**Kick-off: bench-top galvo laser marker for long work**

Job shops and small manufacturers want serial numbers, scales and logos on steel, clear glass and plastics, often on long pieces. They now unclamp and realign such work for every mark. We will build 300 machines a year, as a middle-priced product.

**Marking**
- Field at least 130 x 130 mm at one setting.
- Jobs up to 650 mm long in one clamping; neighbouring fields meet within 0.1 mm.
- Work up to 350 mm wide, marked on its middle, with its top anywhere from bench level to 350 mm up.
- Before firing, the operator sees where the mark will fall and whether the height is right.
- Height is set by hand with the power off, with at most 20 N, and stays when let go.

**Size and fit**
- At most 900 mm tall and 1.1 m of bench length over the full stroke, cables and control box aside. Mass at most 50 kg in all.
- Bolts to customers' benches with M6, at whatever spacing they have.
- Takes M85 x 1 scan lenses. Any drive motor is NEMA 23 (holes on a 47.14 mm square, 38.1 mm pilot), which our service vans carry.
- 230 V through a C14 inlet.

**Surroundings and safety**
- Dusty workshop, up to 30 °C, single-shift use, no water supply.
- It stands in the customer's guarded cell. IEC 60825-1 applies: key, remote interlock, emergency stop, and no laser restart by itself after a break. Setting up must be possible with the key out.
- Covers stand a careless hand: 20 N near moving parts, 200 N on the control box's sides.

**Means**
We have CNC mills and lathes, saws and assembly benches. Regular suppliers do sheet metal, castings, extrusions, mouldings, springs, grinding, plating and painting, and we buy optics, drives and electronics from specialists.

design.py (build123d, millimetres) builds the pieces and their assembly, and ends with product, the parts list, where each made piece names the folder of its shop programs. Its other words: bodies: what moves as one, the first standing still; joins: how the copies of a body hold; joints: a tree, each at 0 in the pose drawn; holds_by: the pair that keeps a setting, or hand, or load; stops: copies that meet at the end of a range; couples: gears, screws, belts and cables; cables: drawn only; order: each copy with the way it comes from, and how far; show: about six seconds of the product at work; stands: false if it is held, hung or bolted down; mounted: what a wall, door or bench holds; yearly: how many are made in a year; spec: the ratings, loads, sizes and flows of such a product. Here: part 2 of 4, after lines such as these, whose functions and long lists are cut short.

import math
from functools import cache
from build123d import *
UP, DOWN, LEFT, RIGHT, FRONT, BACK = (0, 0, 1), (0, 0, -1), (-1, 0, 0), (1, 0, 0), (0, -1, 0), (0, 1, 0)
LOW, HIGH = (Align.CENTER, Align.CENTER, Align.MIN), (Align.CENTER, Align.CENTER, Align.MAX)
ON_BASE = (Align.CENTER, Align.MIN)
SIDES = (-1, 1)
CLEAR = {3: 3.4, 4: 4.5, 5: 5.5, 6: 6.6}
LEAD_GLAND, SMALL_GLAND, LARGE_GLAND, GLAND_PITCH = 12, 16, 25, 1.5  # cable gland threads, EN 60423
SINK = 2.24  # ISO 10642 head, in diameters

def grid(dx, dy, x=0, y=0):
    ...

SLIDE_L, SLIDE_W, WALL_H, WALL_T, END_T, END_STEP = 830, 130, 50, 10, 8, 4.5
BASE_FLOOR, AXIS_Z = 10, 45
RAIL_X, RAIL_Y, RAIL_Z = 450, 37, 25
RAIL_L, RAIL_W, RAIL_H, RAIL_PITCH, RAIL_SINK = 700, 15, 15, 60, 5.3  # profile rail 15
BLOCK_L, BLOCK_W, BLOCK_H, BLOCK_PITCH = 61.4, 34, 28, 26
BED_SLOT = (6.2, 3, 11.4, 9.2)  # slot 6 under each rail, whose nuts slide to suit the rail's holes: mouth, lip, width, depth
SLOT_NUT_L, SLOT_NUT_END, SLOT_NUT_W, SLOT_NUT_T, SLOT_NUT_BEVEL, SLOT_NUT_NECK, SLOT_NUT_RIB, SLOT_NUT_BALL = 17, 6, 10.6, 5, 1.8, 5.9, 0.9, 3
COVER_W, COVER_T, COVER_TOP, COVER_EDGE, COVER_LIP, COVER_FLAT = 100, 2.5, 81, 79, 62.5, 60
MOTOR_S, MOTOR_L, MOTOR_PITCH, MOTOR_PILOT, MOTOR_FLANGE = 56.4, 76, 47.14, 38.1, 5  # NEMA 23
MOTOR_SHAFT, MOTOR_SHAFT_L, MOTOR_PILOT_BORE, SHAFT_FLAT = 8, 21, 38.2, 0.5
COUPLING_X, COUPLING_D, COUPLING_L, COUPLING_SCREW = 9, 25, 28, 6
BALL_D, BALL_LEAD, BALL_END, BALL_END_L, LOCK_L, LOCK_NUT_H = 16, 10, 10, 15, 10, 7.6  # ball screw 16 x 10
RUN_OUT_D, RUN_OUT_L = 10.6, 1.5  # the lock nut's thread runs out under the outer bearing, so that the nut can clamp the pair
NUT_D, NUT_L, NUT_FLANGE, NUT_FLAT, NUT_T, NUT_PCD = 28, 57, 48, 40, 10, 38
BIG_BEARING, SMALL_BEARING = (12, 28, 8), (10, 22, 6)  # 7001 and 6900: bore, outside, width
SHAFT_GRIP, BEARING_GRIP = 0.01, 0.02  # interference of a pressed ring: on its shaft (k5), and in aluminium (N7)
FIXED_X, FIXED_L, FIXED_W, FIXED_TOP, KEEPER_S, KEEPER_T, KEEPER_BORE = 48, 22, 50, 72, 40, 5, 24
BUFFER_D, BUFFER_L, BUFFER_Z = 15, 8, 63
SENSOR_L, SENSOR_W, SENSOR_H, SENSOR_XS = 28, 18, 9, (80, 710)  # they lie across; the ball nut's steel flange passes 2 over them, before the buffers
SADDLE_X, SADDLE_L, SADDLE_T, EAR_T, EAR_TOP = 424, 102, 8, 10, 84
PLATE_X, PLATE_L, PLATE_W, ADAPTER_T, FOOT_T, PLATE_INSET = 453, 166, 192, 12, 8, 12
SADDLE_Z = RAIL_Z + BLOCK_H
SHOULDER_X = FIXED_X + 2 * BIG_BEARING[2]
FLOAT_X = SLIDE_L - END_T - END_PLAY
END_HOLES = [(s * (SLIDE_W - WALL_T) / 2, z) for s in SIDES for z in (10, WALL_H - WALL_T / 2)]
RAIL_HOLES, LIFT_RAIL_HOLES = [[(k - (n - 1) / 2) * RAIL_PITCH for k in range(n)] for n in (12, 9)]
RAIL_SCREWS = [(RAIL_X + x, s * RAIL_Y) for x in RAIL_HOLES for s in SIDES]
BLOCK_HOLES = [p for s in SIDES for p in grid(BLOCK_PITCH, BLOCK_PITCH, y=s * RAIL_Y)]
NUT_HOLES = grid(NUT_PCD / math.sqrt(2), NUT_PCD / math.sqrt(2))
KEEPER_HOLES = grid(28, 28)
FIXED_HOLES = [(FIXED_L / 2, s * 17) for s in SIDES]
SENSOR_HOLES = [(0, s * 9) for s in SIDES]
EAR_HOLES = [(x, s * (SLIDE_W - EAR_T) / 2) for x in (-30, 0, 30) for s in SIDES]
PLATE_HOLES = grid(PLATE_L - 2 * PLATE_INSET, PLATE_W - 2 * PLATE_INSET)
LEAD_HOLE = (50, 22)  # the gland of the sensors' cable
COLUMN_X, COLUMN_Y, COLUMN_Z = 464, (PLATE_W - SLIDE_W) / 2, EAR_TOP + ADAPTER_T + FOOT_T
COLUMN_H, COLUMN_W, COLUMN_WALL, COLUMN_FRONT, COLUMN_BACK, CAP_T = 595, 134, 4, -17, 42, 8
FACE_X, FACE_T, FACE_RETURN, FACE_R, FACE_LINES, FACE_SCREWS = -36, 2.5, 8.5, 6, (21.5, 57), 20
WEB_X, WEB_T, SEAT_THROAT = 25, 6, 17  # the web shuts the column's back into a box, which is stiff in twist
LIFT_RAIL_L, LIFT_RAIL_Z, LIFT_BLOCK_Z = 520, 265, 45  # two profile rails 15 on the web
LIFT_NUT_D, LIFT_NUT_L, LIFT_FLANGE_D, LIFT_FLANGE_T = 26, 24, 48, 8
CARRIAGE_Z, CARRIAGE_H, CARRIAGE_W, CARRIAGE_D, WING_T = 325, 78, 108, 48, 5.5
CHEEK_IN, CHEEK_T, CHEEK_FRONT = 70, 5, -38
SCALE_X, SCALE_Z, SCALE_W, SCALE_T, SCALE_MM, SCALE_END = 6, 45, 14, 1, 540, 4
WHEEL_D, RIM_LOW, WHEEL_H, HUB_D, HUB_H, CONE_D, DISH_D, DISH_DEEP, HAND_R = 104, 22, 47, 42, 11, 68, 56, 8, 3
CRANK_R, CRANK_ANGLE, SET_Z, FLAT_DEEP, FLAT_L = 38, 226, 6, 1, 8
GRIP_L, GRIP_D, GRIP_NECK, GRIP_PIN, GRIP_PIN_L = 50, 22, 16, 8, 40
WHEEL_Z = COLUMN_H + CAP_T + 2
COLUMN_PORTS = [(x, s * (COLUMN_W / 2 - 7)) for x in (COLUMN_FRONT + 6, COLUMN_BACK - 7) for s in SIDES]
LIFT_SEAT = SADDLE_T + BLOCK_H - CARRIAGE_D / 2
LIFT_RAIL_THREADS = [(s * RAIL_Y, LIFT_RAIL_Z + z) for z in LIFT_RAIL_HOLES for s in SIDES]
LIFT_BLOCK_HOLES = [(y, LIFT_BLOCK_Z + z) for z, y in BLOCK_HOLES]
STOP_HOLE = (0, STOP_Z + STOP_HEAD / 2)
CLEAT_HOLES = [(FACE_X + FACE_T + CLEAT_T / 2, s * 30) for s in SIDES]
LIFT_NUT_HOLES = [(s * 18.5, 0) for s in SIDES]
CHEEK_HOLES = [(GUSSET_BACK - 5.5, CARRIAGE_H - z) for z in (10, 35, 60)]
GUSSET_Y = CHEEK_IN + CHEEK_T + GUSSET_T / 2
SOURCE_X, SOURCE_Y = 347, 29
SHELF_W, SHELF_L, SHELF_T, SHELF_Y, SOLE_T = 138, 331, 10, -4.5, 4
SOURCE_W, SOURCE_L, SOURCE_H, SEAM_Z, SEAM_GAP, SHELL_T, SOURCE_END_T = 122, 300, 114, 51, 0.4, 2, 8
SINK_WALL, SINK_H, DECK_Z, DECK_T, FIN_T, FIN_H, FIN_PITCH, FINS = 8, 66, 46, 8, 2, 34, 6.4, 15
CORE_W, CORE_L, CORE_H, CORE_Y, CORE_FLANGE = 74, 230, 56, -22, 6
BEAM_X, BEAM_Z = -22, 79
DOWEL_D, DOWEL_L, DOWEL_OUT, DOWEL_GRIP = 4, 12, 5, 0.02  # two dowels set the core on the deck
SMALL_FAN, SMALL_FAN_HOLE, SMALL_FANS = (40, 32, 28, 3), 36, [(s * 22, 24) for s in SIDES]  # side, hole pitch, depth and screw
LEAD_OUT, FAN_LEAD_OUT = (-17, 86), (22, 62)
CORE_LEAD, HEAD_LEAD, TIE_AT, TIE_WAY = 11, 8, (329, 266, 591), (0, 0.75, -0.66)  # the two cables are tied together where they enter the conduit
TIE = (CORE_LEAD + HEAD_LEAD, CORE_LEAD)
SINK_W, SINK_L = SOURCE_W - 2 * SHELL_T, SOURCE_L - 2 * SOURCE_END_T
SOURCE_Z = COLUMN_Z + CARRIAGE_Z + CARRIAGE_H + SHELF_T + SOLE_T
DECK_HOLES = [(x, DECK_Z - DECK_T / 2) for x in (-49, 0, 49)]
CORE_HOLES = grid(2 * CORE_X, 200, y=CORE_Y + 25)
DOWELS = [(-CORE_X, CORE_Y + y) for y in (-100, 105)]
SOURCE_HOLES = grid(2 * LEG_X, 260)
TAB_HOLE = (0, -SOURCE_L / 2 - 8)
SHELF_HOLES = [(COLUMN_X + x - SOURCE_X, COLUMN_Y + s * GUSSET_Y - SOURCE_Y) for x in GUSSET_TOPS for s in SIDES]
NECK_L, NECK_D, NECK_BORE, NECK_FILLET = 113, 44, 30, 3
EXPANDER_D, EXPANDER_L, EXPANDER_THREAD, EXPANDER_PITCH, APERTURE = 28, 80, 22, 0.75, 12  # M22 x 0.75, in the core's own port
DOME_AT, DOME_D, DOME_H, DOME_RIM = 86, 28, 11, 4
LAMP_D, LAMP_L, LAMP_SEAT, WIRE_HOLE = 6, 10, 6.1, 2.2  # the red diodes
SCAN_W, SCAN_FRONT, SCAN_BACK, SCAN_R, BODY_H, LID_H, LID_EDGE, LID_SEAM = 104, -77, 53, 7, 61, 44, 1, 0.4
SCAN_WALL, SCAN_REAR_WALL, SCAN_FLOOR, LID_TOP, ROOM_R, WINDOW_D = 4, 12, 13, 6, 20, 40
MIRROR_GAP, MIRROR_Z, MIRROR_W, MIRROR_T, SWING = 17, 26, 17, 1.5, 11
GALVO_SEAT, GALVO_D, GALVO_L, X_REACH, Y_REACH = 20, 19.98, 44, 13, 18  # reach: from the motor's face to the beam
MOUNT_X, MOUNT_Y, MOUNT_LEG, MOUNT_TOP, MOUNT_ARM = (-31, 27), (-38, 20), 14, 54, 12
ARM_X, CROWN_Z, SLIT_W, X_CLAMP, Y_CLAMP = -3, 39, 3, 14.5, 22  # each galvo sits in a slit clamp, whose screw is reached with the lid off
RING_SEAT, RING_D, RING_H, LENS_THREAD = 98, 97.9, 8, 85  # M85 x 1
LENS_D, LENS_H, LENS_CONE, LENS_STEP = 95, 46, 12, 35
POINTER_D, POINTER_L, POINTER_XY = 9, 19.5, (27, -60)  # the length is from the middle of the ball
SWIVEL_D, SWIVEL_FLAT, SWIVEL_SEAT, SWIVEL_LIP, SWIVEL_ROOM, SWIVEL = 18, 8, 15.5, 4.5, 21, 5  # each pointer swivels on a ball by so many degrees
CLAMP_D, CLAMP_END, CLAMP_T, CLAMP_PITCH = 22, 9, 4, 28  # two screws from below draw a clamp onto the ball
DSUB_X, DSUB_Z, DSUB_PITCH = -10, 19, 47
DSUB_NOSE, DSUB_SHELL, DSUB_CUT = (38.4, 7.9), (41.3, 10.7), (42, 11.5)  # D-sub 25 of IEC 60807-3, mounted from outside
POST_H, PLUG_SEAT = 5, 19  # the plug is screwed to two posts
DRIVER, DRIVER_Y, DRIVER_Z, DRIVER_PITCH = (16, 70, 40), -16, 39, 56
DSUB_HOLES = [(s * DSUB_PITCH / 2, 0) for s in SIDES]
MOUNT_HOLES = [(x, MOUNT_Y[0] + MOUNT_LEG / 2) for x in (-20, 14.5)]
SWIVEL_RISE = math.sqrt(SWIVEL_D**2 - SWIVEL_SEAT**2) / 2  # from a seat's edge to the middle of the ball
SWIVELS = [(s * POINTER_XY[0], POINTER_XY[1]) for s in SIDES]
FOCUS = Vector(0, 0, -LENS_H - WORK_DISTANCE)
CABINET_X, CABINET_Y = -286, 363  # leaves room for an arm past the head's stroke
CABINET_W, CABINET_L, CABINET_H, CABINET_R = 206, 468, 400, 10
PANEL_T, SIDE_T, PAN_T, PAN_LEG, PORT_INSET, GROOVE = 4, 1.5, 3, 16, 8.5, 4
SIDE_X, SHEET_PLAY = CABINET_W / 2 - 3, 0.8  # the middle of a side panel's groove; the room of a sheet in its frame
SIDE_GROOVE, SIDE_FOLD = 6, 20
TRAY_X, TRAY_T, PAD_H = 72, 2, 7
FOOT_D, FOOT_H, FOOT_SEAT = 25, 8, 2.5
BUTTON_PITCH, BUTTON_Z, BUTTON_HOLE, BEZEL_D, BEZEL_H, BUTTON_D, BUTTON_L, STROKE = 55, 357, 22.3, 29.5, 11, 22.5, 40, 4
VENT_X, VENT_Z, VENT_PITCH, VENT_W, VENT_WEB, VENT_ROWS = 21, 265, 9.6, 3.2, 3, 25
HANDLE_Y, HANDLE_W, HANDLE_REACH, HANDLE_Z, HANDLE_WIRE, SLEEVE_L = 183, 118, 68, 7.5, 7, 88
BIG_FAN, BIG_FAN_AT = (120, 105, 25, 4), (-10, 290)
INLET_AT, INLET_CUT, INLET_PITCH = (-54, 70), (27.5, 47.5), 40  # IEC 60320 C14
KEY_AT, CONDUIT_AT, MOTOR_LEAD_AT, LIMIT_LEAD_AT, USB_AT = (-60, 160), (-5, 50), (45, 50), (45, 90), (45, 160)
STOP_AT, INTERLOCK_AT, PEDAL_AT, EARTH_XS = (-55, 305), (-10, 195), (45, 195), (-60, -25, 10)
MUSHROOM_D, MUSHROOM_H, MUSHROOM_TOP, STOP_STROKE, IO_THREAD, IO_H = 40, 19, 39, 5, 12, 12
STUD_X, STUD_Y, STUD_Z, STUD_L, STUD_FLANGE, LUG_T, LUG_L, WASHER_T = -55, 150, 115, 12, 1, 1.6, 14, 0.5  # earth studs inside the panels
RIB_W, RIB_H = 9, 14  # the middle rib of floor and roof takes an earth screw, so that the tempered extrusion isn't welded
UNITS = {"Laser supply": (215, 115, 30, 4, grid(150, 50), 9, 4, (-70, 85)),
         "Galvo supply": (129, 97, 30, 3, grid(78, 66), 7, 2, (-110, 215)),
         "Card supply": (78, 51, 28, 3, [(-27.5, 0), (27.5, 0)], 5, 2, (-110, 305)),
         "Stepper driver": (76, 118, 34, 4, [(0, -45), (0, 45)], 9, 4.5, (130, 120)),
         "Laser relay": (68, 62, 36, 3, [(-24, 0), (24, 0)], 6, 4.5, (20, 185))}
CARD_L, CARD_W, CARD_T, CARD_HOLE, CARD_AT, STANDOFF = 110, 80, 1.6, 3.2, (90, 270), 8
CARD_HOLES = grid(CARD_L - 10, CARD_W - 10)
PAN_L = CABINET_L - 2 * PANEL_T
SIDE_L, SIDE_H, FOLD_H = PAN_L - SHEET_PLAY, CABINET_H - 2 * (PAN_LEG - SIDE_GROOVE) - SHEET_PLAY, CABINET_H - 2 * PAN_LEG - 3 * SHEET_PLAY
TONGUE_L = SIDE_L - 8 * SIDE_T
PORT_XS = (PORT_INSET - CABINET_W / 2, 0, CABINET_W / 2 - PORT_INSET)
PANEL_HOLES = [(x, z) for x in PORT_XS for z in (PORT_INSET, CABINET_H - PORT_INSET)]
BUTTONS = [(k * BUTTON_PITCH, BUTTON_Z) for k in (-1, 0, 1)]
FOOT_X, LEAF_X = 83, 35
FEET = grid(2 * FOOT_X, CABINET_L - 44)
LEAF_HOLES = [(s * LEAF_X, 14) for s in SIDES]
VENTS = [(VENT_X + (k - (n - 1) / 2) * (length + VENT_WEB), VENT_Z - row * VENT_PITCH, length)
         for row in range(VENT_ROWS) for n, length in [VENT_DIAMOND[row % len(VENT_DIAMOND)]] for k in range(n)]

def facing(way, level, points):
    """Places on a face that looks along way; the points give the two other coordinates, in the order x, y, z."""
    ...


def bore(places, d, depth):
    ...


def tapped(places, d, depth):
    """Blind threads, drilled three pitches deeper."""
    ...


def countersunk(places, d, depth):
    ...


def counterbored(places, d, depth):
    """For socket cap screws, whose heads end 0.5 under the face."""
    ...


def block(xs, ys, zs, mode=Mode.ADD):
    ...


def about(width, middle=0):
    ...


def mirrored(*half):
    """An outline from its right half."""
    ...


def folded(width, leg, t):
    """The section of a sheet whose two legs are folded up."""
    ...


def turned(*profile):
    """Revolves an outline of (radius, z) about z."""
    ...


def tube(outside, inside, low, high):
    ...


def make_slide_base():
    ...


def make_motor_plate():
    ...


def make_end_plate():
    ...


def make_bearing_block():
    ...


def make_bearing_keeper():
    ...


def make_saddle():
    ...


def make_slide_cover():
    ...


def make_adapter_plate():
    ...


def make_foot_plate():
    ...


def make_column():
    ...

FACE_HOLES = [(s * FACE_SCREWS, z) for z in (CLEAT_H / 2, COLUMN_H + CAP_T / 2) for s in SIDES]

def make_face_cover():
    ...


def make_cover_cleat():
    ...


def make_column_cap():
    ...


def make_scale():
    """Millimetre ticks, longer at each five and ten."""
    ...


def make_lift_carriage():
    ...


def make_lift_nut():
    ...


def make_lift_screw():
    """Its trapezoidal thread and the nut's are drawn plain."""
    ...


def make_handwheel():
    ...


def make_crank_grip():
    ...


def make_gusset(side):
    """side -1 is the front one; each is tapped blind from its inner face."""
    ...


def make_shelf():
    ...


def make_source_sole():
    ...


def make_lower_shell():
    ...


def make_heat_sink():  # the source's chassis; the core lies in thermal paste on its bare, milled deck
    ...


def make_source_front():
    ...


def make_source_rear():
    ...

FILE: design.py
def galvo_block():
    leg, post = (MOUNT_Y[0], MOUNT_Y[0] + MOUNT_LEG), (MOUNT_X[0], ARM_X)
    with BuildPart() as mount:
        block(MOUNT_X, leg, (SCAN_FLOOR, CROWN_Z))
        block(post, leg, (SCAN_FLOOR, MOUNT_TOP))
        block(post, MOUNT_Y, (MOUNT_TOP - MOUNT_ARM, MOUNT_TOP))
        bore(facing(UP, MOUNT_TOP, [(-MIRROR_GAP, 0)]), GALVO_SEAT, MOUNT_ARM)
        bore(facing(FRONT, leg[0], [(0, MIRROR_Z)]), GALVO_SEAT, MOUNT_LEG)
        for seat, to_slit in zip(galvo_screw_seats(), (ARM_X + MIRROR_GAP, CROWN_Z - MIRROR_Z)):
            bore([seat], CLEAR[4], to_slit)
            bore([seat], 4, 2 * to_slit)
        tapped(facing(DOWN, SCAN_FLOOR, MOUNT_HOLES), 4, 6.2)
    return mount.part


def make_galvo_mount():
    with BuildPart() as mount:
        add(galvo_block())
        block(about(SLIT_W, -MIRROR_GAP), (0, MOUNT_Y[1]), (MOUNT_TOP - MOUNT_ARM, MOUNT_TOP), Mode.SUBTRACT)
        block((0, MOUNT_X[1]), (MOUNT_Y[0], MOUNT_Y[0] + MOUNT_LEG), about(SLIT_W, MIRROR_Z), Mode.SUBTRACT)
    return mount.part


def galvo_screw_seats():
    return facing(RIGHT, ARM_X, [(X_CLAMP, MOUNT_TOP - MOUNT_ARM / 2)]) + facing(UP, CROWN_Z, [(Y_CLAMP, MOUNT_Y[0] + MOUNT_LEG / 2)])


def make_pointer_holder():
    """A ball with a snout along +z, in which the lamp is glued."""
    with BuildPart() as holder:
        Sphere(SWIVEL_D / 2)
        Cylinder(POINTER_D / 2, POINTER_L, align=LOW)
        split(bisect_by=Plane.XY.offset(-SWIVEL_FLAT))
        Hole(LAMP_SEAT / 2)
    return holder.part


def make_pointer_clamp():
    with BuildPart() as clamp:
        with BuildSketch() as outline:
            SlotCenterToCenter(CLAMP_PITCH, CLAMP_END)
            Circle(CLAMP_D / 2)
            fillet(outline.vertices().filter_by(lambda v: abs(v.X) < CLAMP_D / 2 and abs(v.Y) > 1), 3)
        extrude(amount=CLAMP_T)
        Hole(SWIVEL_SEAT / 2)
        bore(facing(UP, CLAMP_T, [(s * CLAMP_PITCH / 2, 0) for s in SIDES]), 3, CLAMP_T)
    return clamp.part


# ---------------------------------------------------------------- Cabinet

def pan_section():
    """The extrusion of floor and roof: three screw ports, a rib for the earth screw, pads for the threads of feet and handles, and grooves for the side panels and the tray."""
    with BuildSketch() as section:
        RectangleRounded(CABINET_W, 2 * PAN_LEG, CABINET_R, align=ON_BASE)
        with Locations((0, PAN_T)):
            RectangleRounded(CABINET_W - 12, 2 * PAN_LEG, 5, align=ON_BASE, mode=Mode.SUBTRACT)
        Rectangle(CABINET_W, PAN_LEG, align=ON_BASE, mode=Mode.INTERSECT)
        Rectangle(RIB_W, RIB_H, align=ON_BASE)
        with Locations(*[(x, PORT_INSET) for x in PORT_XS[::2]]):
            Circle(4.5)
            Rectangle(9, PORT_INSET - PAN_T + 0.5, align=(Align.CENTER, Align.MAX))
        for x, width in ((LEAF_X, 10), (FOOT_X, 15)):
            with Locations((-x, 0), (x, 0)):
                Rectangle(width, PAD_H, align=ON_BASE)
        with Locations(*[(s * (TRAY_X + TRAY_T / 2), PAN_T) for s in SIDES]):
            Rectangle(TRAY_T + 5.6, GROOVE, align=ON_BASE)
            Rectangle(TRAY_T + 0.6, GROOVE, align=ON_BASE, mode=Mode.SUBTRACT)
        with Locations(*[(s * SIDE_X, PAN_LEG - SIDE_GROOVE) for s in SIDES]):
            Rectangle(SIDE_T + 0.6, SIDE_GROOVE, align=ON_BASE, mode=Mode.SUBTRACT)
    return section.sketch


def pan(holes):
    with BuildPart() as piece:
        with BuildSketch(Plane.XZ):
            add(pan_section())
        extrude(amount=PAN_L / 2, both=True)
        for s in SIDES:
            tapped(facing((0, s, 0), s * PAN_L / 2, [(x, PORT_INSET) for x in PORT_XS]), 4, 10)
        bore(facing(DOWN, 0, holes), 4, PAD_H)
        tapped(facing(UP, RIB_H, [(0, 0)]), 4, 9)
    return piece.part


def make_cabinet_floor():
    return pan(FEET)


def make_cabinet_roof():
    return pan([(x, s * (HANDLE_Y - y)) for x, y in LEAF_HOLES for s in SIDES])


def panel():
    """The outer face lies at y = 0 and looks to the front."""
    with BuildPart() as plate:
        with BuildSketch(Plane.XZ):
            RectangleRounded(CABINET_W, CABINET_H, CABINET_R, align=ON_BASE)
        extrude(amount=-PANEL_T)
        countersunk(facing(FRONT, 0, PANEL_HOLES), 4, PANEL_T)
    return plate.part


def make_front_panel():
    with BuildPart() as front:
        add(panel())
        bore(facing(FRONT, 0, [*BUTTONS, STOP_AT]), BUTTON_HOLE, PANEL_T)
        with BuildSketch(Plane.XZ):
            add([Pos(x, z) * SlotOverall(length, VENT_W, mode=Mode.PRIVATE) for x, z, length in VENTS])
        extrude(amount=-PANEL_T, mode=Mode.SUBTRACT)
    return front.part


def make_rear_panel():
    def behind(*points):
        return facing(FRONT, 0, [(-x, z) for x, z in points])

    side, pitch, _, screw = BIG_FAN
    with BuildPart() as rear:
        add(panel())
        with BuildSketch(Plane.XZ):
            for z in range(-48, 49, 8):
                with Locations((-BIG_FAN_AT[0], BIG_FAN_AT[1] + z)):
                    SlotOverall(round(2 * math.sqrt((side / 2 - 3) ** 2 - z**2)), 4)
            with Locations((-INLET_AT[0], INLET_AT[1])):
                RectangleRounded(*INLET_CUT, 2)
        extrude(amount=-PANEL_T, mode=Mode.SUBTRACT)
        bore(behind(*grid(pitch, pitch, *BIG_FAN_AT)), screw, PANEL_T)
        bore(behind(*[(INLET_AT[0] + s * INLET_PITCH / 2, INLET_AT[1]) for s in SIDES]), 3, PANEL_T)
        bore(behind(KEY_AT), BUTTON_HOLE, PANEL_T)
        bore(behind(CONDUIT_AT), LARGE_GLAND, PANEL_T)
        bore(behind(MOTOR_LEAD_AT, USB_AT, INTERLOCK_AT, PEDAL_AT), SMALL_GLAND, PANEL_T)
        bore(behind(LIMIT_LEAD_AT), LEAD_GLAND, PANEL_T)
    return rear.part


def make_side_panel():
    with BuildPart() as side:
        with BuildSketch(Plane.XZ):
            add(folded(SIDE_L, SIDE_FOLD, SIDE_T))
        extrude(amount=FOLD_H / 2, both=True)
        Box(TONGUE_L, SIDE_H, SIDE_T, align=LOW)
    return side.part


def make_tray():
    with BuildPart() as tray:
        block((0, TRAY_T), about(PAN_L - SHEET_PLAY), (PAN_T, CABINET_H - PAN_T - SHEET_PLAY))
        for *_, thread, holes, _, _, (y, z) in UNITS.values():
            bore(facing(LEFT, 0, [(y + u, z + v) for u, v in holes]), CLEAR[thread], TRAY_T)
        bore(facing(LEFT, 0, [(CARD_AT[0] + u, CARD_AT[1] + v) for u, v in CARD_HOLES]), 4.2, TRAY_T)
    return tray.part

def make_control_card():
    with BuildPart() as card:
        Box(CARD_L, CARD_W, CARD_T, align=LOW)
        bore(facing(UP, CARD_T, CARD_HOLES), CARD_HOLE, CARD_T)
    return card.part


# ---------------------------------------------------------------- Bought parts

CAP, BUTTON, FLAT, GRUB = "ISO4762", "ISO7380", "ISO10642", "ISO4026"
# What turns or shakes (set screws, grip pin, and the screws of motor, keeper, ball nut, fans and pointers) goes in with medium thread lock
SCREWS = {"Rail screw": (CAP, 4, 16), "Block screw": (CAP, 4, 8), "Ball nut screw": (CAP, 5, 20), "Keeper screw": (CAP, 4, 12), "Bearing block screw": (FLAT, 5, 20),
          "Sensor screw": (CAP, 3, 10), "End screw": (CAP, 4, 12), "Motor screw": (CAP, 5, 12), "Coupling screw": (GRUB, 4, 8), "Slide cover screw": (BUTTON, 4, 8),
          "Adapter screw": (CAP, 4, 16), "Foot plate screw": (FLAT, 6, 20), "Column screw": (FLAT, 5, 20), "Cleat screw": (FLAT, 3, 16), "Face cover screw": (BUTTON, 3, 8),
          "Lift nut screw": (CAP, 4, 12), "Gusset screw": (BUTTON, 4, 10), "Shelf screw": (FLAT, 5, 20), "Wheel screw": (GRUB, 5, 16), "Tab screw": (CAP, 4, 12),
          "Source screw": (FLAT, 4, 25), "Shell screw": (BUTTON, 3, 6), "Source end screw": (FLAT, 3, 16), "Core screw": (CAP, 4, 12), "Fan screw": (CAP, 4, 30),
          "Neck screw": (CAP, 4, 25), "Scan head screw": (CAP, 4, 16), "Ring screw": (CAP, 3, 10), "Mount screw": (BUTTON, 4, 10), "Galvo screw": (CAP, 4, 25),
          "Driver screw": (FLAT, 3, 8), "Lid screw": (CAP, 4, 50), "Plug screw": (BUTTON, 3, 16), "Panel screw": (FLAT, 4, 12), "Rubber foot screw": (BUTTON, 4, 8),
          "Handle screw": (BUTTON, 4, 8), "Large unit screw": (BUTTON, 4, 6), "Small unit screw": (BUTTON, 3, 4), "Card screw": (BUTTON, 3, 6), "Inlet screw": (BUTTON, 3, 8),
          "Lift rail screw": (CAP, 4, 16), "Lift block screw": (CAP, 4, 8), "Stop screw": (CAP, 5, 8), "Source fan screw": (CAP, 3, 35), "Combiner screw": (GRUB, 3, 12), "Pointer screw": (CAP, 3, 16),
          "Earth screw": (BUTTON, 4, 10), "Relay screw": (BUTTON, 3, 6)}


@cache
def make_screw(kind, d, length):
    r, tip = d / 2, 0.12 * d
    cap = {3: 2.75, 4: 3.5, 5: 4.25, 6: 5}[d]
    head = {CAP: [(r, 0), (cap, 0), (cap, 0.9 * d), (cap - 0.1 * d, d)], BUTTON: [(r, 0), (0.95 * d, 0), (0.95 * d, 0.08 * d), (0.86 * d, 0.22 * d), (0.39 * d, 0.55 * d)],
            FLAT: [(r, r - SINK * r), (SINK * r, 0)], GRUB: [(r, 0)]}[kind]
    top = head[-1][1]
    with BuildPart() as screw:
        add(turned((0, -length), (r - tip, -length), (r, tip - length), *head, (0, top)))
        with BuildSketch(Plane.XY.offset(top)):
            RegularPolygon((0.39 if kind == CAP else 0.28) * d, 6, major_radius=False)
        extrude(amount=-0.45 * d, mode=Mode.SUBTRACT)
    return screw.part


def screws(name, frame, places):
    return [frame * place * make_screw(*SCREWS[name]) for place in places]


def make_nut(d, flats, height):
    with BuildPart() as nut:
        with BuildSketch():
            RegularPolygon(flats / 2, 6, major_radius=False)
            Circle(d / 2, mode=Mode.SUBTRACT)
        extrude(amount=height)
    return nut.part


def make_inner_ring(d, outside, width):
    return tube(d + 0.32 * (outside - d), d, 0, width)


def make_outer_ring(d, outside, width):
    return tube(outside, d + 0.32 * (outside - d) + 0.6, 0, width)


def rail_bar(length, play=0):
    edge = RAIL_W / 2 + play
    with BuildPart() as bar:
        with BuildSketch(Plane.YZ):
            mirrored((edge, 0), (edge, 6.5), (edge - 2, 8.5), (edge - 2, 10), (edge, 12), (edge, RAIL_H + play))
        extrude(amount=length / 2, both=True)
    return bar.part


def make_rail(length, holes):
    with BuildPart() as rail:
        add(rail_bar(length))
        bore(facing(UP, RAIL_H, [(x, 0) for x in holes]), CLEAR[4], RAIL_H)
        bore(facing(UP, RAIL_H, [(x, 0) for x in holes]), 7.5, RAIL_SINK)
    return rail.part


def make_slot_nut():
    """Its shoulders bear on the slot's lips at z = 0; a sprung ball keeps it where it is pushed."""
    edge, neck = SLOT_NUT_W / 2, SLOT_NUT_NECK / 2
    with BuildPart() as nut:
        with BuildSketch(Plane.YZ.offset(-SLOT_NUT_END)):
            mirrored((edge - SLOT_NUT_BEVEL, -SLOT_NUT_T), (edge, SLOT_NUT_BEVEL - SLOT_NUT_T), (edge, 0), (neck, 0), (neck, SLOT_NUT_RIB))
        extrude(amount=SLOT_NUT_L)
        with Locations((SLOT_NUT_L - SLOT_NUT_END - SLOT_NUT_BALL / 2 - 0.6, 0, BED_SLOT[1] - BED_SLOT[3])):
            Sphere(SLOT_NUT_BALL / 2, align=LOW)
        Hole(2)
    return nut.part


def make_rail_block():
    with BuildPart() as piece:
        block(about(BLOCK_L), about(BLOCK_W), (4.3, BLOCK_H))
        add(rail_bar(BLOCK_L, 0.05), mode=Mode.SUBTRACT)
        bore(facing(UP, BLOCK_H, grid(BLOCK_PITCH, BLOCK_PITCH)), 4, 5)
    return piece.part


def make_ball_screw():
    r, journal, far, thread = BALL_D / 2, BIG_BEARING[0] / 2, (SMALL_BEARING[0] + SHAFT_GRIP) / 2, FLOAT_X - SHOULDER_X
    lock = -2 * BIG_BEARING[2] - LOCK_L
    with BuildPart() as screw:
        add(turned((0, lock - BALL_END_L), (BALL_END / 2, lock - BALL_END_L), (BALL_END / 2, lock), (journal, lock), (journal, 0), (r, 0), (r, thread - 1.2), (r - 1.2, thread),
                   (far, thread), (far, thread + SMALL_BEARING[2]), (0, thread + SMALL_BEARING[2])))
        add(tube(BALL_D, RUN_OUT_D, lock + LOCK_L, lock + LOCK_L + RUN_OUT_L), mode=Mode.SUBTRACT)
        block(about(BALL_END), (BALL_END / 2 - SHAFT_FLAT, BALL_END), (lock - BALL_END_L, lock - 2), Mode.SUBTRACT)  # flat for the coupling's screw
    return screw.part


def make_lock_nut():
    """Its nose bears on the inner ring alone."""
    with BuildPart() as nut:
        add(turned((BIG_BEARING[0] / 2, 0), (8.5, 0), (10.5, -0.8), (10.5, -LOCK_NUT_H), (BIG_BEARING[0] / 2, -LOCK_NUT_H)))
        with PolarLocations(10.5, 4):
            Box(3, 3, LOCK_NUT_H, align=HIGH, mode=Mode.SUBTRACT)
    return nut.part


def make_ball_nut():
    with BuildPart() as nut:
        Cylinder(NUT_FLANGE / 2, NUT_T, align=HIGH)
        Box(NUT_FLAT, NUT_FLANGE, NUT_T, align=HIGH, mode=Mode.INTERSECT)
        Cylinder(NUT_D / 2, NUT_L - NUT_T, align=LOW)
        Hole(BALL_D / 2)
        bore(facing(UP, 0, NUT_HOLES), CLEAR[5], NUT_T)
    return nut.part


def make_stepper():
    with BuildPart() as motor:
        Box(MOTOR_S, MOTOR_S, MOTOR_L, align=HIGH)
        chamfer(motor.edges().filter_by(Axis.Z), 4)
        with BuildSketch(Plane.XY.offset(-MOTOR_FLANGE)):  # room for the screws' heads
            with GridLocations(MOTOR_S, MOTOR_S, 2, 2):
                RectangleRounded(19, 19, 4.5)
        extrude(amount=-MOTOR_L, mode=Mode.SUBTRACT)
        Cylinder(MOTOR_PILOT / 2, 1.6, align=LOW)
        block(about(24), (-MOTOR_S / 2 - 11, -MOTOR_S / 2), (-MOTOR_L + 1, 17 - MOTOR_L))  # the leads' boot
        bore(facing(UP, 1.6, [(0, 0)]), MOTOR_SHAFT + 0.2, 5.6)
        bore(facing(UP, 0, grid(MOTOR_PITCH, MOTOR_PITCH)), 5.1, MOTOR_FLANGE)
        with Locations(*facing(DOWN, -MOTOR_L, [(0, 0)])), PolarLocations(28.5, 4, 28):  # the wells of its tie screws
            Cylinder(2.2, 2, align=HIGH, mode=Mode.SUBTRACT)
    return motor.part


def make_stepper_shaft():
    with BuildPart() as shaft:
        with Locations((0, 0, MOTOR_SHAFT_L)):
            Cylinder(MOTOR_SHAFT / 2, MOTOR_SHAFT_L + 3.8, align=HIGH)
        block(about(MOTOR_SHAFT), (MOTOR_SHAFT / 2 - SHAFT_FLAT, MOTOR_SHAFT), (6, MOTOR_SHAFT_L), Mode.SUBTRACT)
    return shaft.part


def make_coupling():
    with BuildPart() as coupling:
        add(tube(COUPLING_D, MOTOR_SHAFT, 0, COUPLING_L))
        bore(facing(UP, COUPLING_L, [(0, 0)]), BALL_END, COUPLING_L / 2 + 1)
        bore(facing(BACK, COUPLING_D / 2, [(0, COUPLING_SCREW), (0, COUPLING_L - COUPLING_SCREW)]), 4, COUPLING_D / 2)
        for s in SIDES:  # slits that let it flex
            block(about(COUPLING_D), (-s * 7, s * COUPLING_D), about(0.8, COUPLING_L / 2 + s * 1.5), Mode.SUBTRACT)
    return coupling.part


def make_buffer():
    return turned((0, -6), (2, -6), (2, 0), (BUFFER_D / 2, 0), (BUFFER_D / 2, BUFFER_L), (0, BUFFER_L))


def make_sensor():
    with BuildPart() as sensor:
        Box(SENSOR_W, SENSOR_L, SENSOR_H, align=LOW)
        counterbored(facing(UP, SENSOR_H, SENSOR_HOLES), 3, SENSOR_H)
    return sensor.part


def make_grip_pin():
    with BuildPart() as pin:
        add(turned((0, -10.5), (3, -10.5), (3, 0), (GRIP_PIN / 2, 0), (GRIP_PIN / 2, GRIP_PIN_L), (6.5, GRIP_PIN_L), (6.5, GRIP_PIN_L + 5.5), (0, GRIP_PIN_L + 5.5)))
        with BuildSketch(Plane.XY.offset(GRIP_PIN_L + 5.5)):
            RegularPolygon(2, 6, major_radius=False)
        extrude(amount=-3, mode=Mode.SUBTRACT)
    return pin.part


def make_laser_core():
    with BuildPart() as core:
        block(about(CORE_W), about(CORE_L, CORE_Y), (0, CORE_H))
        block(about(SINK_W - 2 * SINK_WALL - 2), about(CORE_L + 25, CORE_Y + 12.5), (0, CORE_FLANGE))
        bore(facing(UP, CORE_FLANGE, CORE_HOLES), CLEAR[4], CORE_FLANGE)
        bore(facing(FRONT, CORE_Y - CORE_L / 2, [(BEAM_X, BEAM_Z - DECK_Z)]), EXPANDER_THREAD, 8)  # the port, which its maker centres on the beam
        with BuildSketch():  # a hole and a slot for the dowels
            with Locations(DOWELS[0]):
                Circle(DOWEL_D / 2 + 0.02)
            with Locations(DOWELS[1]):
                SlotCenterToCenter(1, DOWEL_D + 0.04, rotation=90)
        extrude(amount=CORE_FLANGE, mode=Mode.SUBTRACT)
    return core.part


def make_fan(side, pitch, depth, screw):
    """With its finger guard."""
    with BuildPart() as fan:
        with BuildSketch():
            RectangleRounded(side, side, 4)
            Circle(side / 2 - 2, mode=Mode.SUBTRACT)
            Circle(side / 5)
            for angle in (0, 45, 90, 135):
                Rectangle(side - 2, 2, rotation=angle)
        extrude(amount=depth)
        for r in range(side // 5 + 5, side // 2 - 4, 8):
            add(tube(2 * r + 2, 2 * r, depth - 2, depth))
        bore(facing(UP, depth, grid(pitch, pitch)), screw + 0.3, depth)
    return fan.part


def make_gland(thread, flats, height, cable):
    with BuildPart() as gland:
        add(turned((0, -8), (thread / 2, -8), (thread / 2, 0), (flats / 2 - 0.5, 0), (flats / 2 - 0.5, height - 3), (flats / 2 - 3, height), (0, height)))
        with BuildSketch():
            RegularPolygon(flats / 2, 6, major_radius=False)
        extrude(amount=6)
        Hole(cable / 2)
    return gland.part


def make_expander():
    r, thread = EXPANDER_D / 2, EXPANDER_THREAD / 2
    return turned((APERTURE / 2, -6), (thread, -6), (thread, 0), (r, 0), (r, EXPANDER_L), (APERTURE / 2, EXPANDER_L))


def make_lens():
    r, thread = LENS_D / 2, LENS_THREAD / 2
    return turned((26, 5), (thread, 5), (thread, 0), (thread + 0.5, 0), (r - 1, -LENS_CONE), (r - 1, 1 - LENS_STEP), (r - 2.5, 1 - LENS_STEP), (r - 2.5, -LENS_STEP - 1), (r, -LENS_STEP - 1),
                  (r, 4 - LENS_H), (r - 0.6, 3.5 - LENS_H), (r, 3 - LENS_H), (r, 0.5 - LENS_H), (r - 0.5, -LENS_H), (37, -LENS_H), (37, 4 - LENS_H), (39, 4 - LENS_H), (26, 0))


def make_lens_glass():
    return turned((0, 4 - LENS_H), (39, 4 - LENS_H), (26, 0), (0, 0))


def make_galvo():
    with BuildPart() as motor:
        Cylinder(GALVO_D / 2, GALVO_L, align=LOW)
        bore(facing(DOWN, 0, [(0, 0)]), 4.1, 5.1)
    return motor.part


def make_mirror(reach):
    """On its shaft, the face on the axis and looking along +x."""
    with BuildPart() as rotor:
        with Locations((0, 0, 5)):
            Cylinder(2, 12, align=HIGH)
        block((-MIRROR_T, 0), about(MIRROR_W), (5 - 2 * reach, -5))
    return rotor.part


def make_galvo_driver():
    with BuildPart() as driver:
        block((-DRIVER[0], 0), about(DRIVER[1]), about(DRIVER[2]))
        bore(facing(RIGHT, 0, [(s * DRIVER_PITCH / 2, 0) for s in SIDES]), 3, 6)
    return driver.part


def make_lamp():
    """Its lens looks along +z from z = 0."""
    return turned((0, -LAMP_L), (LAMP_D / 2, -LAMP_L), (LAMP_D / 2, 0), (2, 0), (2, -1), (0, -1))


def make_socket():
    with BuildPart() as socket:
        Box(DSUB_PITCH + 6, 12.6, 1, align=LOW)
        for size, r, length in ((DSUB_SHELL, 3.3, -8), (DSUB_NOSE, 3, 7)):
            with BuildSketch():
                RectangleRounded(*size, r)
            extrude(amount=length)
        bore(facing(UP, 1, DSUB_HOLES), 3.1, 1)
    return socket.part


def make_post():
    with BuildPart() as post:
        with BuildSketch():
            RegularPolygon(2.75, 6, major_radius=False, rotation=30)
        extrude(amount=POST_H)
        Cylinder(1.5, 6, align=HIGH)
        bore(facing(UP, POST_H, [(0, 0)]), 3, 3.5)
    return post.part


def make_plug():
    with BuildPart() as plug:
        with BuildSketch(Plane.XZ):
            mirrored((27, 3), (27, 20), (8, 36), (8, 44))
        extrude(amount=10, both=True)
        fillet(plug.edges().filter_by(Axis.Y, reverse=True).filter_by(Axis.X, reverse=True), 3)
        with BuildSketch():
            RectangleRounded(DSUB_NOSE[0] + 0.2, DSUB_NOSE[1] + 0.2, 3.1)
        extrude(amount=7.5, mode=Mode.SUBTRACT)
        for x, _ in DSUB_HOLES:
            block(about(7, x), about(20), (0, 1 + POST_H), Mode.SUBTRACT)
            block(about(7, x), about(20), (PLUG_SEAT, 44), Mode.SUBTRACT)
        bore(facing(UP, PLUG_SEAT, DSUB_HOLES), CLEAR[3], PLUG_SEAT)
    return plug.part


def make_rubber_foot():
    return turned((2.15, 0), (FOOT_D / 2, 0), (FOOT_D / 2 - 2, -FOOT_H), (4.5, -FOOT_H), (4.5, -FOOT_SEAT), (2.15, -FOOT_SEAT))


def make_switch_barrel(tabs=2):
    r, cap = BEZEL_D / 2, BUTTON_D / 2 + 0.15
    with BuildPart() as barrel:
        add(turned((0, -BUTTON_L), (11, -BUTTON_L), (11, 0), (r, 0), (r, BEZEL_H - 3), (r - 2, BEZEL_H), (cap, BEZEL_H), (cap, 1), (0, 1)))
        with Locations((0, 0, -BUTTON_L)), PolarLocations(6, tabs):
            Box(0.8, 4.8, 7, align=HIGH)
    return barrel.part


def make_button():
    with BuildPart() as button:
        with Locations((0, 0, BEZEL_H)):
            Cylinder(BUTTON_D / 2, BEZEL_H - 1 - STROKE, align=HIGH)
        fillet(button.edges().sort_by(Axis.Z)[-1], 1)
    return button.part


def make_mushroom():
    with BuildPart() as head:
        with Locations((0, 0, MUSHROOM_TOP)):
            Cylinder(MUSHROOM_D / 2, MUSHROOM_H, align=HIGH)
            fillet(head.edges().sort_by(Axis.Z)[-1], MUSHROOM_H / 2)
            Cylinder(BUTTON_D / 2, MUSHROOM_TOP - 1 - STOP_STROKE, align=HIGH)
    return head.part


def make_io_socket():
    """Its pins are."""
    with BuildPart() as socket:
        add(make_gland(SMALL_GLAND, 20, IO_H, IO_THREAD))
        Cylinder(IO_THREAD / 2, 8, align=HIGH)
    return socket.part


def make_io_plug():
    return turned((0, -8), (IO_THREAD / 2, -8), (IO_THREAD / 2, 0), (7.5, 0), (7.5, 12), (5, 20), (0, 20))


def make_cable_tie():
    with BuildPart() as tie:
        with BuildSketch():
            SlotOverall(TIE[0] + 2, TIE[1] + 2)
            with Locations((0, -TIE[1] / 2 - 2)):
                Rectangle(5, 4)
            SlotOverall(*TIE, mode=Mode.SUBTRACT)
        extrude(amount=1.25, both=True)
    return tie.part


def make_key():
    with BuildPart() as key:
        with Locations((0, 0, 1.2)):
            Cylinder(BUTTON_D / 2, BEZEL_H - 1.2, align=LOW)
        with BuildSketch(Plane.YZ):
            with Locations((0, BEZEL_H - 1)):
                RectangleRounded(18, 24, 6, align=ON_BASE)
        extrude(amount=1, both=True)
    return key.part


def make_inlet():
    with BuildPart() as inlet:
        Box(INLET_PITCH + 10, INLET_CUT[1] + 4, 3, align=LOW)
        with BuildSketch():
            RectangleRounded(INLET_CUT[0] - 0.4, INLET_CUT[1] - 0.4, 2.2)
        extrude(amount=-24)
        block(about(23), (-21, -6), (-14, 3), Mode.SUBTRACT)
        block(about(19), (8, 20), (3, 6))  # the rocker
        bore(facing(UP, 3, [(s * INLET_PITCH / 2, 0) for s in SIDES]), CLEAR[3], 3)
        for x in (-7, 0, 7):
            block(about(0.8, x), about(4.8), (-32, -24))
    return inlet.part


def make_weld_stud():
    return turned((0, -STUD_FLANGE), (2.75, -STUD_FLANGE), (2.75, 0), (2, 0), (2, STUD_L - STUD_FLANGE), (0, STUD_L - STUD_FLANGE))


def make_lug():
    with BuildPart() as lug:
        Cylinder(4, LUG_T, align=LOW)
        block(about(4), (0, LUG_L / 2 + 0.5), (0, LUG_T))
        with Locations(*facing(BACK, LUG_L, [(0, 2.1)])):
            Cylinder(2.1, LUG_L / 2, align=HIGH)
        Hole(2.15)
    return lug.part


def terminal_ys(count):
    return [(k - (count - 1) / 2) * 9.5 for k in range(count)]


def make_unit(length, width, height, thread, holes, terminals, screw_in, _):
    """A supply or driver in its case, with a row of screw terminals at +x."""
    with BuildPart() as unit:
        Box(length, width, height, align=LOW)
        block((length / 2 - 15, length / 2), about(width), (height / 2, height), Mode.SUBTRACT)
        with Locations(*facing(UP, height / 2, [(length / 2 - 7, y) for y in terminal_ys(terminals)])):
            Cylinder(3.3, 2.5, align=LOW)
        bore(facing(DOWN, 0, holes), thread, screw_in)
    return unit.part


def make_handle_leaf():
    """The hinge's axis is x; the bail folds toward +y."""
    with BuildPart() as leaf:
        block(about(100), (-5, 22), (0, 1.5))
        with Locations(*facing(RIGHT, -47, [(0, HANDLE_Z)]), *facing(RIGHT, -16, [(0, HANDLE_Z)]), *facing(RIGHT, 15, [(0, HANDLE_Z)])):
            Cylinder(HANDLE_Z - 1.4, 28, align=LOW)
        bore(facing(RIGHT, 50, [(0, HANDLE_Z)]), HANDLE_WIRE + 0.4, 100)
        bore(facing(UP, 1.5, LEAF_HOLES), CLEAR[4], 1.5)
    return leaf.part


def make_handle_bail():
    with BuildPart() as bail:
        with BuildLine(Plane.XY.offset(HANDLE_Z)):
            FilletPolyline((0.5, 0), (HANDLE_W / 2, 0), (HANDLE_W / 2, HANDLE_REACH), (-HANDLE_W / 2, HANDLE_REACH), (-HANDLE_W / 2, 0), (-0.5, 0), radius=8)
        with BuildSketch(Plane.YZ.offset(0.5)):
            with Locations((0, HANDLE_Z)):
                Circle(HANDLE_WIRE / 2)
        sweep()
    return bail.part


def make_handle_sleeve():
    r, end = HANDLE_Z, SLEEVE_L / 2
    return turned((HANDLE_WIRE / 2, -end), (r - 1.5, -end), (r, 1.5 - end), (r, end - 1.5), (r - 1.5, end), (HANDLE_WIRE / 2, end))


# ---------------------------------------------------------------- Where the units stand

def along(way, level, *point):
    return facing(way, level, [point])[0]


ORIGIN = Location()
COLUMN = Pos(COLUMN_X, COLUMN_Y, COLUMN_Z)
CRANK = COLUMN * Rot(0, 0, CRANK_ANGLE - 180)
WHEEL = CRANK * Pos(0, 0, WHEEL_Z)

GRIP = WHEEL * Pos(-CRANK_R, 0, WHEEL_H)
CARRIAGE = COLUMN * Pos(0, 0, CARRIAGE_Z)
LIFT_BED = COLUMN * along(LEFT, LIFT_SEAT, 0, 0) * Rot(0, 0, -90)
SOURCE = Pos(SOURCE_X, SOURCE_Y, SOURCE_Z)
NECK = SOURCE * along(FRONT, -SOURCE_L / 2, BEAM_X, BEAM_Z)
COMBINER = NECK * along(FRONT, -NECK_D / 2, 0, DOME_AT)
SCAN = SOURCE * Pos(BEAM_X + MIRROR_GAP, -SOURCE_L / 2 - NECK_L - SCAN_BACK, BEAM_Z - MIRROR_Z)
X_GALVO = SCAN * Pos(-MIRROR_GAP, 0, MIRROR_Z + X_REACH) * Rot(0, 0, 45)
Y_GALVO = SCAN * along(FRONT, -Y_REACH, 0, MIRROR_Z) * Rot(0, 0, 225)
POINTERS = [SCAN * Plane(at, z_dir=FOCUS - at).location for at in [Vector(x, y, SWIVEL_LIP + SWIVEL_RISE) for x, y in SWIVELS]]  # set to cross in the focus
SOCKET = SCAN * along(BACK, SCAN_BACK, DSUB_X, BODY_H + DSUB_Z)
CABINET = Pos(CABINET_X, CABINET_Y, FOOT_H)
*SWITCHES, STOP = [CABINET * place for place in facing(FRONT, -CABINET_L / 2, [*BUTTONS, STOP_AT])]
HANDLES = [CABINET * Rot(0, 0, turn) * Pos(0, -HANDLE_Y, CABINET_H) for turn in (0, 180)]
KEY, INLET, CONDUIT, MOTOR_GLAND, LIMIT_GLAND, USB, INTERLOCK, PEDAL = [
    CABINET * place for place in facing(BACK, CABINET_L / 2, [KEY_AT, INLET_AT, CONDUIT_AT, MOTOR_LEAD_AT, LIMIT_LEAD_AT, USB_AT, INTERLOCK_AT, PEDAL_AT])]
STUDS = [CABINET * place * Pos(0, 0, STUD_FLANGE) for place in (
    along(RIGHT, SIDE_T / 2 - SIDE_X, STUD_Y, STUD_Z), along(BACK, -PAN_L / 2, STUD_X, STUD_Z), *facing(FRONT, PAN_L / 2, [(x, STUD_Z) for x in EARTH_XS]))]
RIB_EARTHS = [CABINET * along(UP, RIB_H, 0, 0), CABINET * along(DOWN, CABINET_H - RIB_H, 0, 0) * Rot(0, 0, 180)]
SLIDE_GLAND = along(LEFT, 0, *LEAD_HOLE)
ON_TRAY = {name: CABINET * along(LEFT, TRAY_X, *unit[-1]) for name, unit in UNITS.items()}
LARGE_SUPPLY_SEATS, SMALL_SUPPLY_SEATS, DRIVER_SEATS, RELAY_SEATS = [[ON_TRAY[name] * place for name in names for place in facing(DOWN, -TRAY_T, UNITS[name][4])]
                                                                     for names in (["Laser supply"], ["Galvo supply", "Card supply"], ["Stepper driver"], ["Laser relay"])]
CARD = CABINET * along(LEFT, TRAY_X + TRAY_T - STANDOFF, *CARD_AT)
BIG_FAN_PLACE = CABINET * along(FRONT, PAN_L / 2, *BIG_FAN_AT)
SMALL_FAN_PLACES = [SOURCE * place for place in facing(BACK, SOURCE_L / 2, SMALL_FANS)]
BIG_FAN_SEATS, SMALL_FAN_SEATS = [[fan * place for fan in fans for place in facing(UP, depth, grid(pitch, pitch))]
                                  for fans, (_, pitch, depth, _) in (([BIG_FAN_PLACE], BIG_FAN), (SMALL_FAN_PLACES, SMALL_FAN))]
SOURCE_GLAND, FAN_GLAND = [SOURCE * place for place in facing(BACK, SOURCE_L / 2, [LEAD_OUT, FAN_LEAD_OUT])]
CABLE_TIE = Plane(TIE_AT, Vector(RIGHT).cross(Vector(TIE_WAY)), TIE_WAY).location


def shaft(x):
    return along(RIGHT, x, 0, AXIS_Z)


if __name__ == "__main__":
    rail, lift_rail, rail_block, sensor, buffer = make_rail(RAIL_L, RAIL_HOLES), make_rail(LIFT_RAIL_L, LIFT_RAIL_HOLES), make_rail_block(), make_sensor(), make_buffer()
    big_in, big_out, small_in, small_out = make_inner_ring(*BIG_BEARING), make_outer_ring(*BIG_BEARING), make_inner_ring(*SMALL_BEARING), make_outer_ring(*SMALL_BEARING)
    galvo, lamp, side_panel, rubber_foot, standoff = make_galvo(), make_lamp(), make_side_panel(), make_rubber_foot(), tube(4.2, 3, 0, STANDOFF)
    barrel, button, switch_nut, leaf, bail, sleeve = make_switch_barrel(), make_button(), make_nut(22, 26, 2.5), make_handle_leaf(), make_handle_bail(), make_handle_sleeve()
    fixed = [shaft(FIXED_X + k * BIG_BEARING[2]) for k in (0, 1)]
    lift_bearings = [COLUMN * Pos(0, 0, z) for z in (-SMALL_BEARING[2], COLUMN_H)]
    saddle, nut_face, slot_nut = Pos(SADDLE_X, 0, 0), SADDLE_X - SADDLE_L / 2, make_slot_nut()
    assembly = Compound(children=[
        ORIGIN * make_slide_base(),  # Slide base-1
        *[Pos(RAIL_X, s * RAIL_Y, RAIL_Z) * rail for s in SIDES],  # Rail
        *[place * slot_nut for place in facing(UP, RAIL_Z - BED_SLOT[1], RAIL_SCREWS)],  # Slot nut
        *screws("Rail screw", ORIGIN, facing(UP, RAIL_Z + RAIL_H - RAIL_SINK, RAIL_SCREWS)),  # Rail screw
        *[Pos(SADDLE_X, s * RAIL_Y, RAIL_Z) * rail_block for s in SIDES],  # Rail block
        *[Pos(x, 0, BASE_FLOOR) * sensor for x in SENSOR_XS],  # Limit sensor
        *screws("Sensor screw", ORIGIN, facing(UP, BASE_FLOOR + SENSOR_H - 3.5, [(at + x, y) for at in SENSOR_XS for x, y in SENSOR_HOLES])),  # Sensor screw
        saddle * make_saddle(),  # Saddle-1
        *screws("Block screw", saddle, facing(UP, SADDLE_Z + SADDLE_T - 4.5, BLOCK_HOLES)),  # Block screw
        shaft(SHOULDER_X) * make_ball_screw(),  # Ball screw-1
        shaft(nut_face) * make_ball_nut(),  # Ball nut-1
        *screws("Ball nut screw", shaft(nut_face), facing(DOWN, -NUT_T, NUT_HOLES)),  # Ball nut screw
        Pos(FIXED_X, 0, 0) * make_bearing_block(),  # Bearing block-1
        *screws("Bearing block screw", Pos(FIXED_X, 0, 0), facing(DOWN, 0, FIXED_HOLES)),  # Bearing block screw
        *[place * big_in for place in fixed],  # Fixed bearing inner
        *[place * big_out for place in fixed],  # Fixed bearing outer
        shaft(FIXED_X - KEEPER_T) * make_bearing_keeper(),  # Bearing keeper-1
        *screws("Keeper screw", shaft(FIXED_X), facing(DOWN, -KEEPER_T, KEEPER_HOLES)),  # Keeper screw
        shaft(FIXED_X) * make_lock_nut(),  # Lock nut-1
        shaft(FLOAT_X) * small_in,  # Floating bearing inner-1
        shaft(FLOAT_X) * small_out,  # Floating bearing outer-1
        along(RIGHT, FIXED_X + FIXED_L, 0, BUFFER_Z) * buffer,  # Buffer-1
        along(LEFT, SLIDE_L - END_T, 0, BUFFER_Z) * buffer,  # Buffer-2
        ORIGIN * make_motor_plate(),  # Motor plate-1
        Pos(SLIDE_L, 0, 0) * Rot(0, 0, 180) * make_end_plate(),  # End plate-1
        *screws("End screw", ORIGIN, facing(LEFT, END_STEP, END_HOLES) + facing(RIGHT, SLIDE_L - END_STEP, END_HOLES)),  # End screw
        shaft(0) * make_stepper(),  # Stepper-1
        shaft(0) * make_stepper_shaft(),  # Stepper shaft-1
        *screws("Motor screw", shaft(0), facing(DOWN, -MOTOR_FLANGE, grid(MOTOR_PITCH, MOTOR_PITCH))),  # Motor screw
        shaft(COUPLING_X) * make_coupling(),  # Coupling-1
        *screws("Coupling screw", shaft(COUPLING_X), [along(BACK, d / 2 - SHAFT_FLAT + 8, 0, z) for d, z in ((MOTOR_SHAFT, COUPLING_SCREW), (BALL_END, COUPLING_L - COUPLING_SCREW))]),  # Coupling screw
        ORIGIN * make_slide_cover(),  # Slide cover-1
        *screws("Slide cover screw", ORIGIN, facing(UP, COVER_TOP, [(END_T / 2, 0), (SLIDE_L - END_T / 2, 0)])),  # Slide cover screw
        Pos(PLATE_X, COLUMN_Y, EAR_TOP) * make_adapter_plate(),  # Adapter plate-1
        *screws("Adapter screw", saddle, facing(UP, EAR_TOP + ADAPTER_T - 4.5, EAR_HOLES)),  # Adapter screw
        COLUMN * make_foot_plate(),  # Foot plate-1
        *screws("Foot plate screw", Pos(PLATE_X, COLUMN_Y, 0), facing(UP, COLUMN_Z, PLATE_HOLES)),  # Foot plate screw
        COLUMN * make_column(),  # Column-1
        *screws("Column screw", COLUMN, facing(DOWN, -FOOT_T, COLUMN_PORTS) + facing(UP, COLUMN_H + CAP_T, COLUMN_PORTS)),  # Column screw
        COLUMN * Pos(CLEAT_HOLES[0][0], 0, 0) * make_cover_cleat(),  # Cover cleat-1
        *screws("Cleat screw", COLUMN, facing(DOWN, -FOOT_T, CLEAT_HOLES)),  # Cleat screw
        *[LIFT_BED * Pos(LIFT_RAIL_Z, s * RAIL_Y, 0) * lift_rail for s in SIDES],  # Lift rail
        *screws("Lift rail screw", COLUMN, facing(LEFT, LIFT_SEAT - RAIL_H + RAIL_SINK, LIFT_RAIL_THREADS)),  # Lift rail screw
        *screws("Stop screw", COLUMN, facing(LEFT, WEB_X, [STOP_HOLE])),  # Stop screw
        *[place * small_in for place in lift_bearings],  # Lift bearing inner
        *[place * small_out for place in lift_bearings],  # Lift bearing outer
        CRANK * make_lift_screw(),  # Lift screw-1
        COLUMN * Pos(0, 0, COLUMN_H) * make_column_cap(),  # Column cap-1
        COLUMN * make_face_cover(),  # Face cover-1
        *screws("Face cover screw", COLUMN, facing(LEFT, FACE_X, FACE_HOLES)),  # Face cover screw
        COLUMN * along(FRONT, -COLUMN_W / 2, SCALE_X, SCALE_Z) * make_scale(),  # Scale-1
        WHEEL * make_handwheel(),  # Handwheel-1
        *screws("Wheel screw", WHEEL, [along(RIGHT, SMALL_BEARING[0] / 2 - FLAT_DEEP + 16, 0, SET_Z)]),  # Wheel screw
        GRIP * make_crank_grip(),  # Crank grip-1
        GRIP * make_grip_pin(),  # Grip pin-1
        CARRIAGE * make_lift_carriage(),  # Lift carriage-1
        *[LIFT_BED * Pos(CARRIAGE_Z + LIFT_BLOCK_Z, s * RAIL_Y, 0) * rail_block for s in SIDES],  # Lift block
        *screws("Lift block screw", CARRIAGE, facing(LEFT, 4.5 - CARRIAGE_D / 2, LIFT_BLOCK_HOLES)),  # Lift block screw
        CARRIAGE * make_lift_nut(),  # Lift nut-1
        *screws("Lift nut screw", CARRIAGE, facing(DOWN, 4.5 - LIFT_FLANGE_T, LIFT_NUT_HOLES)),  # Lift nut screw
        CARRIAGE * Pos(0, -GUSSET_Y, 0) * make_gusset(-1),  # Front gusset-1
        CARRIAGE * Pos(0, GUSSET_Y, 0) * make_gusset(1),  # Rear gusset-1
        *screws("Gusset screw", CARRIAGE, facing(BACK, -CHEEK_IN, CHEEK_HOLES) + facing(FRONT, CHEEK_IN, CHEEK_HOLES)),  # Gusset screw
        SOURCE * Pos(0, 0, -SOLE_T) * make_shelf(),  # Shelf-1
        *screws("Shelf screw", SOURCE, facing(UP, -SOLE_T, SHELF_HOLES)),  # Shelf screw
        SOURCE * Pos(0, 0, -SOLE_T) * make_source_sole(),  # Source sole-1
        *screws("Tab screw", SOURCE, facing(UP, 0, [TAB_HOLE])),  # Tab screw
        *screws("Source screw", SOURCE, facing(DOWN, -SOLE_T - SHELF_T, SOURCE_HOLES)),  # Source screw
        SOURCE * make_heat_sink(),  # Heat sink-1
        *[SOURCE * Pos(x, y, DECK_Z + DOWEL_OUT - DOWEL_L) * Cylinder(DOWEL_D / 2, DOWEL_L, align=LOW) for x, y in DOWELS],  # Core dowel
        SOURCE * Pos(0, 0, DECK_Z) * make_laser_core(),  # Laser core-1
        *screws("Core screw", SOURCE, facing(UP, DECK_Z + CORE_FLANGE, CORE_HOLES)),  # Core screw
        SOURCE * Pos(0, -SOURCE_L / 2, 0) * make_source_front(),  # Source front-1
        SOURCE * Pos(0, SOURCE_L / 2, 0) * Rot(0, 0, 180) * make_source_rear(),  # Source rear-1
        *screws("Source end screw", SOURCE, facing(FRONT, -SOURCE_L / 2, DECK_HOLES) + facing(BACK, SOURCE_L / 2, DECK_HOLES[::2])),  # Source end screw
        SOURCE * make_lower_shell(),  # Lower shell-1
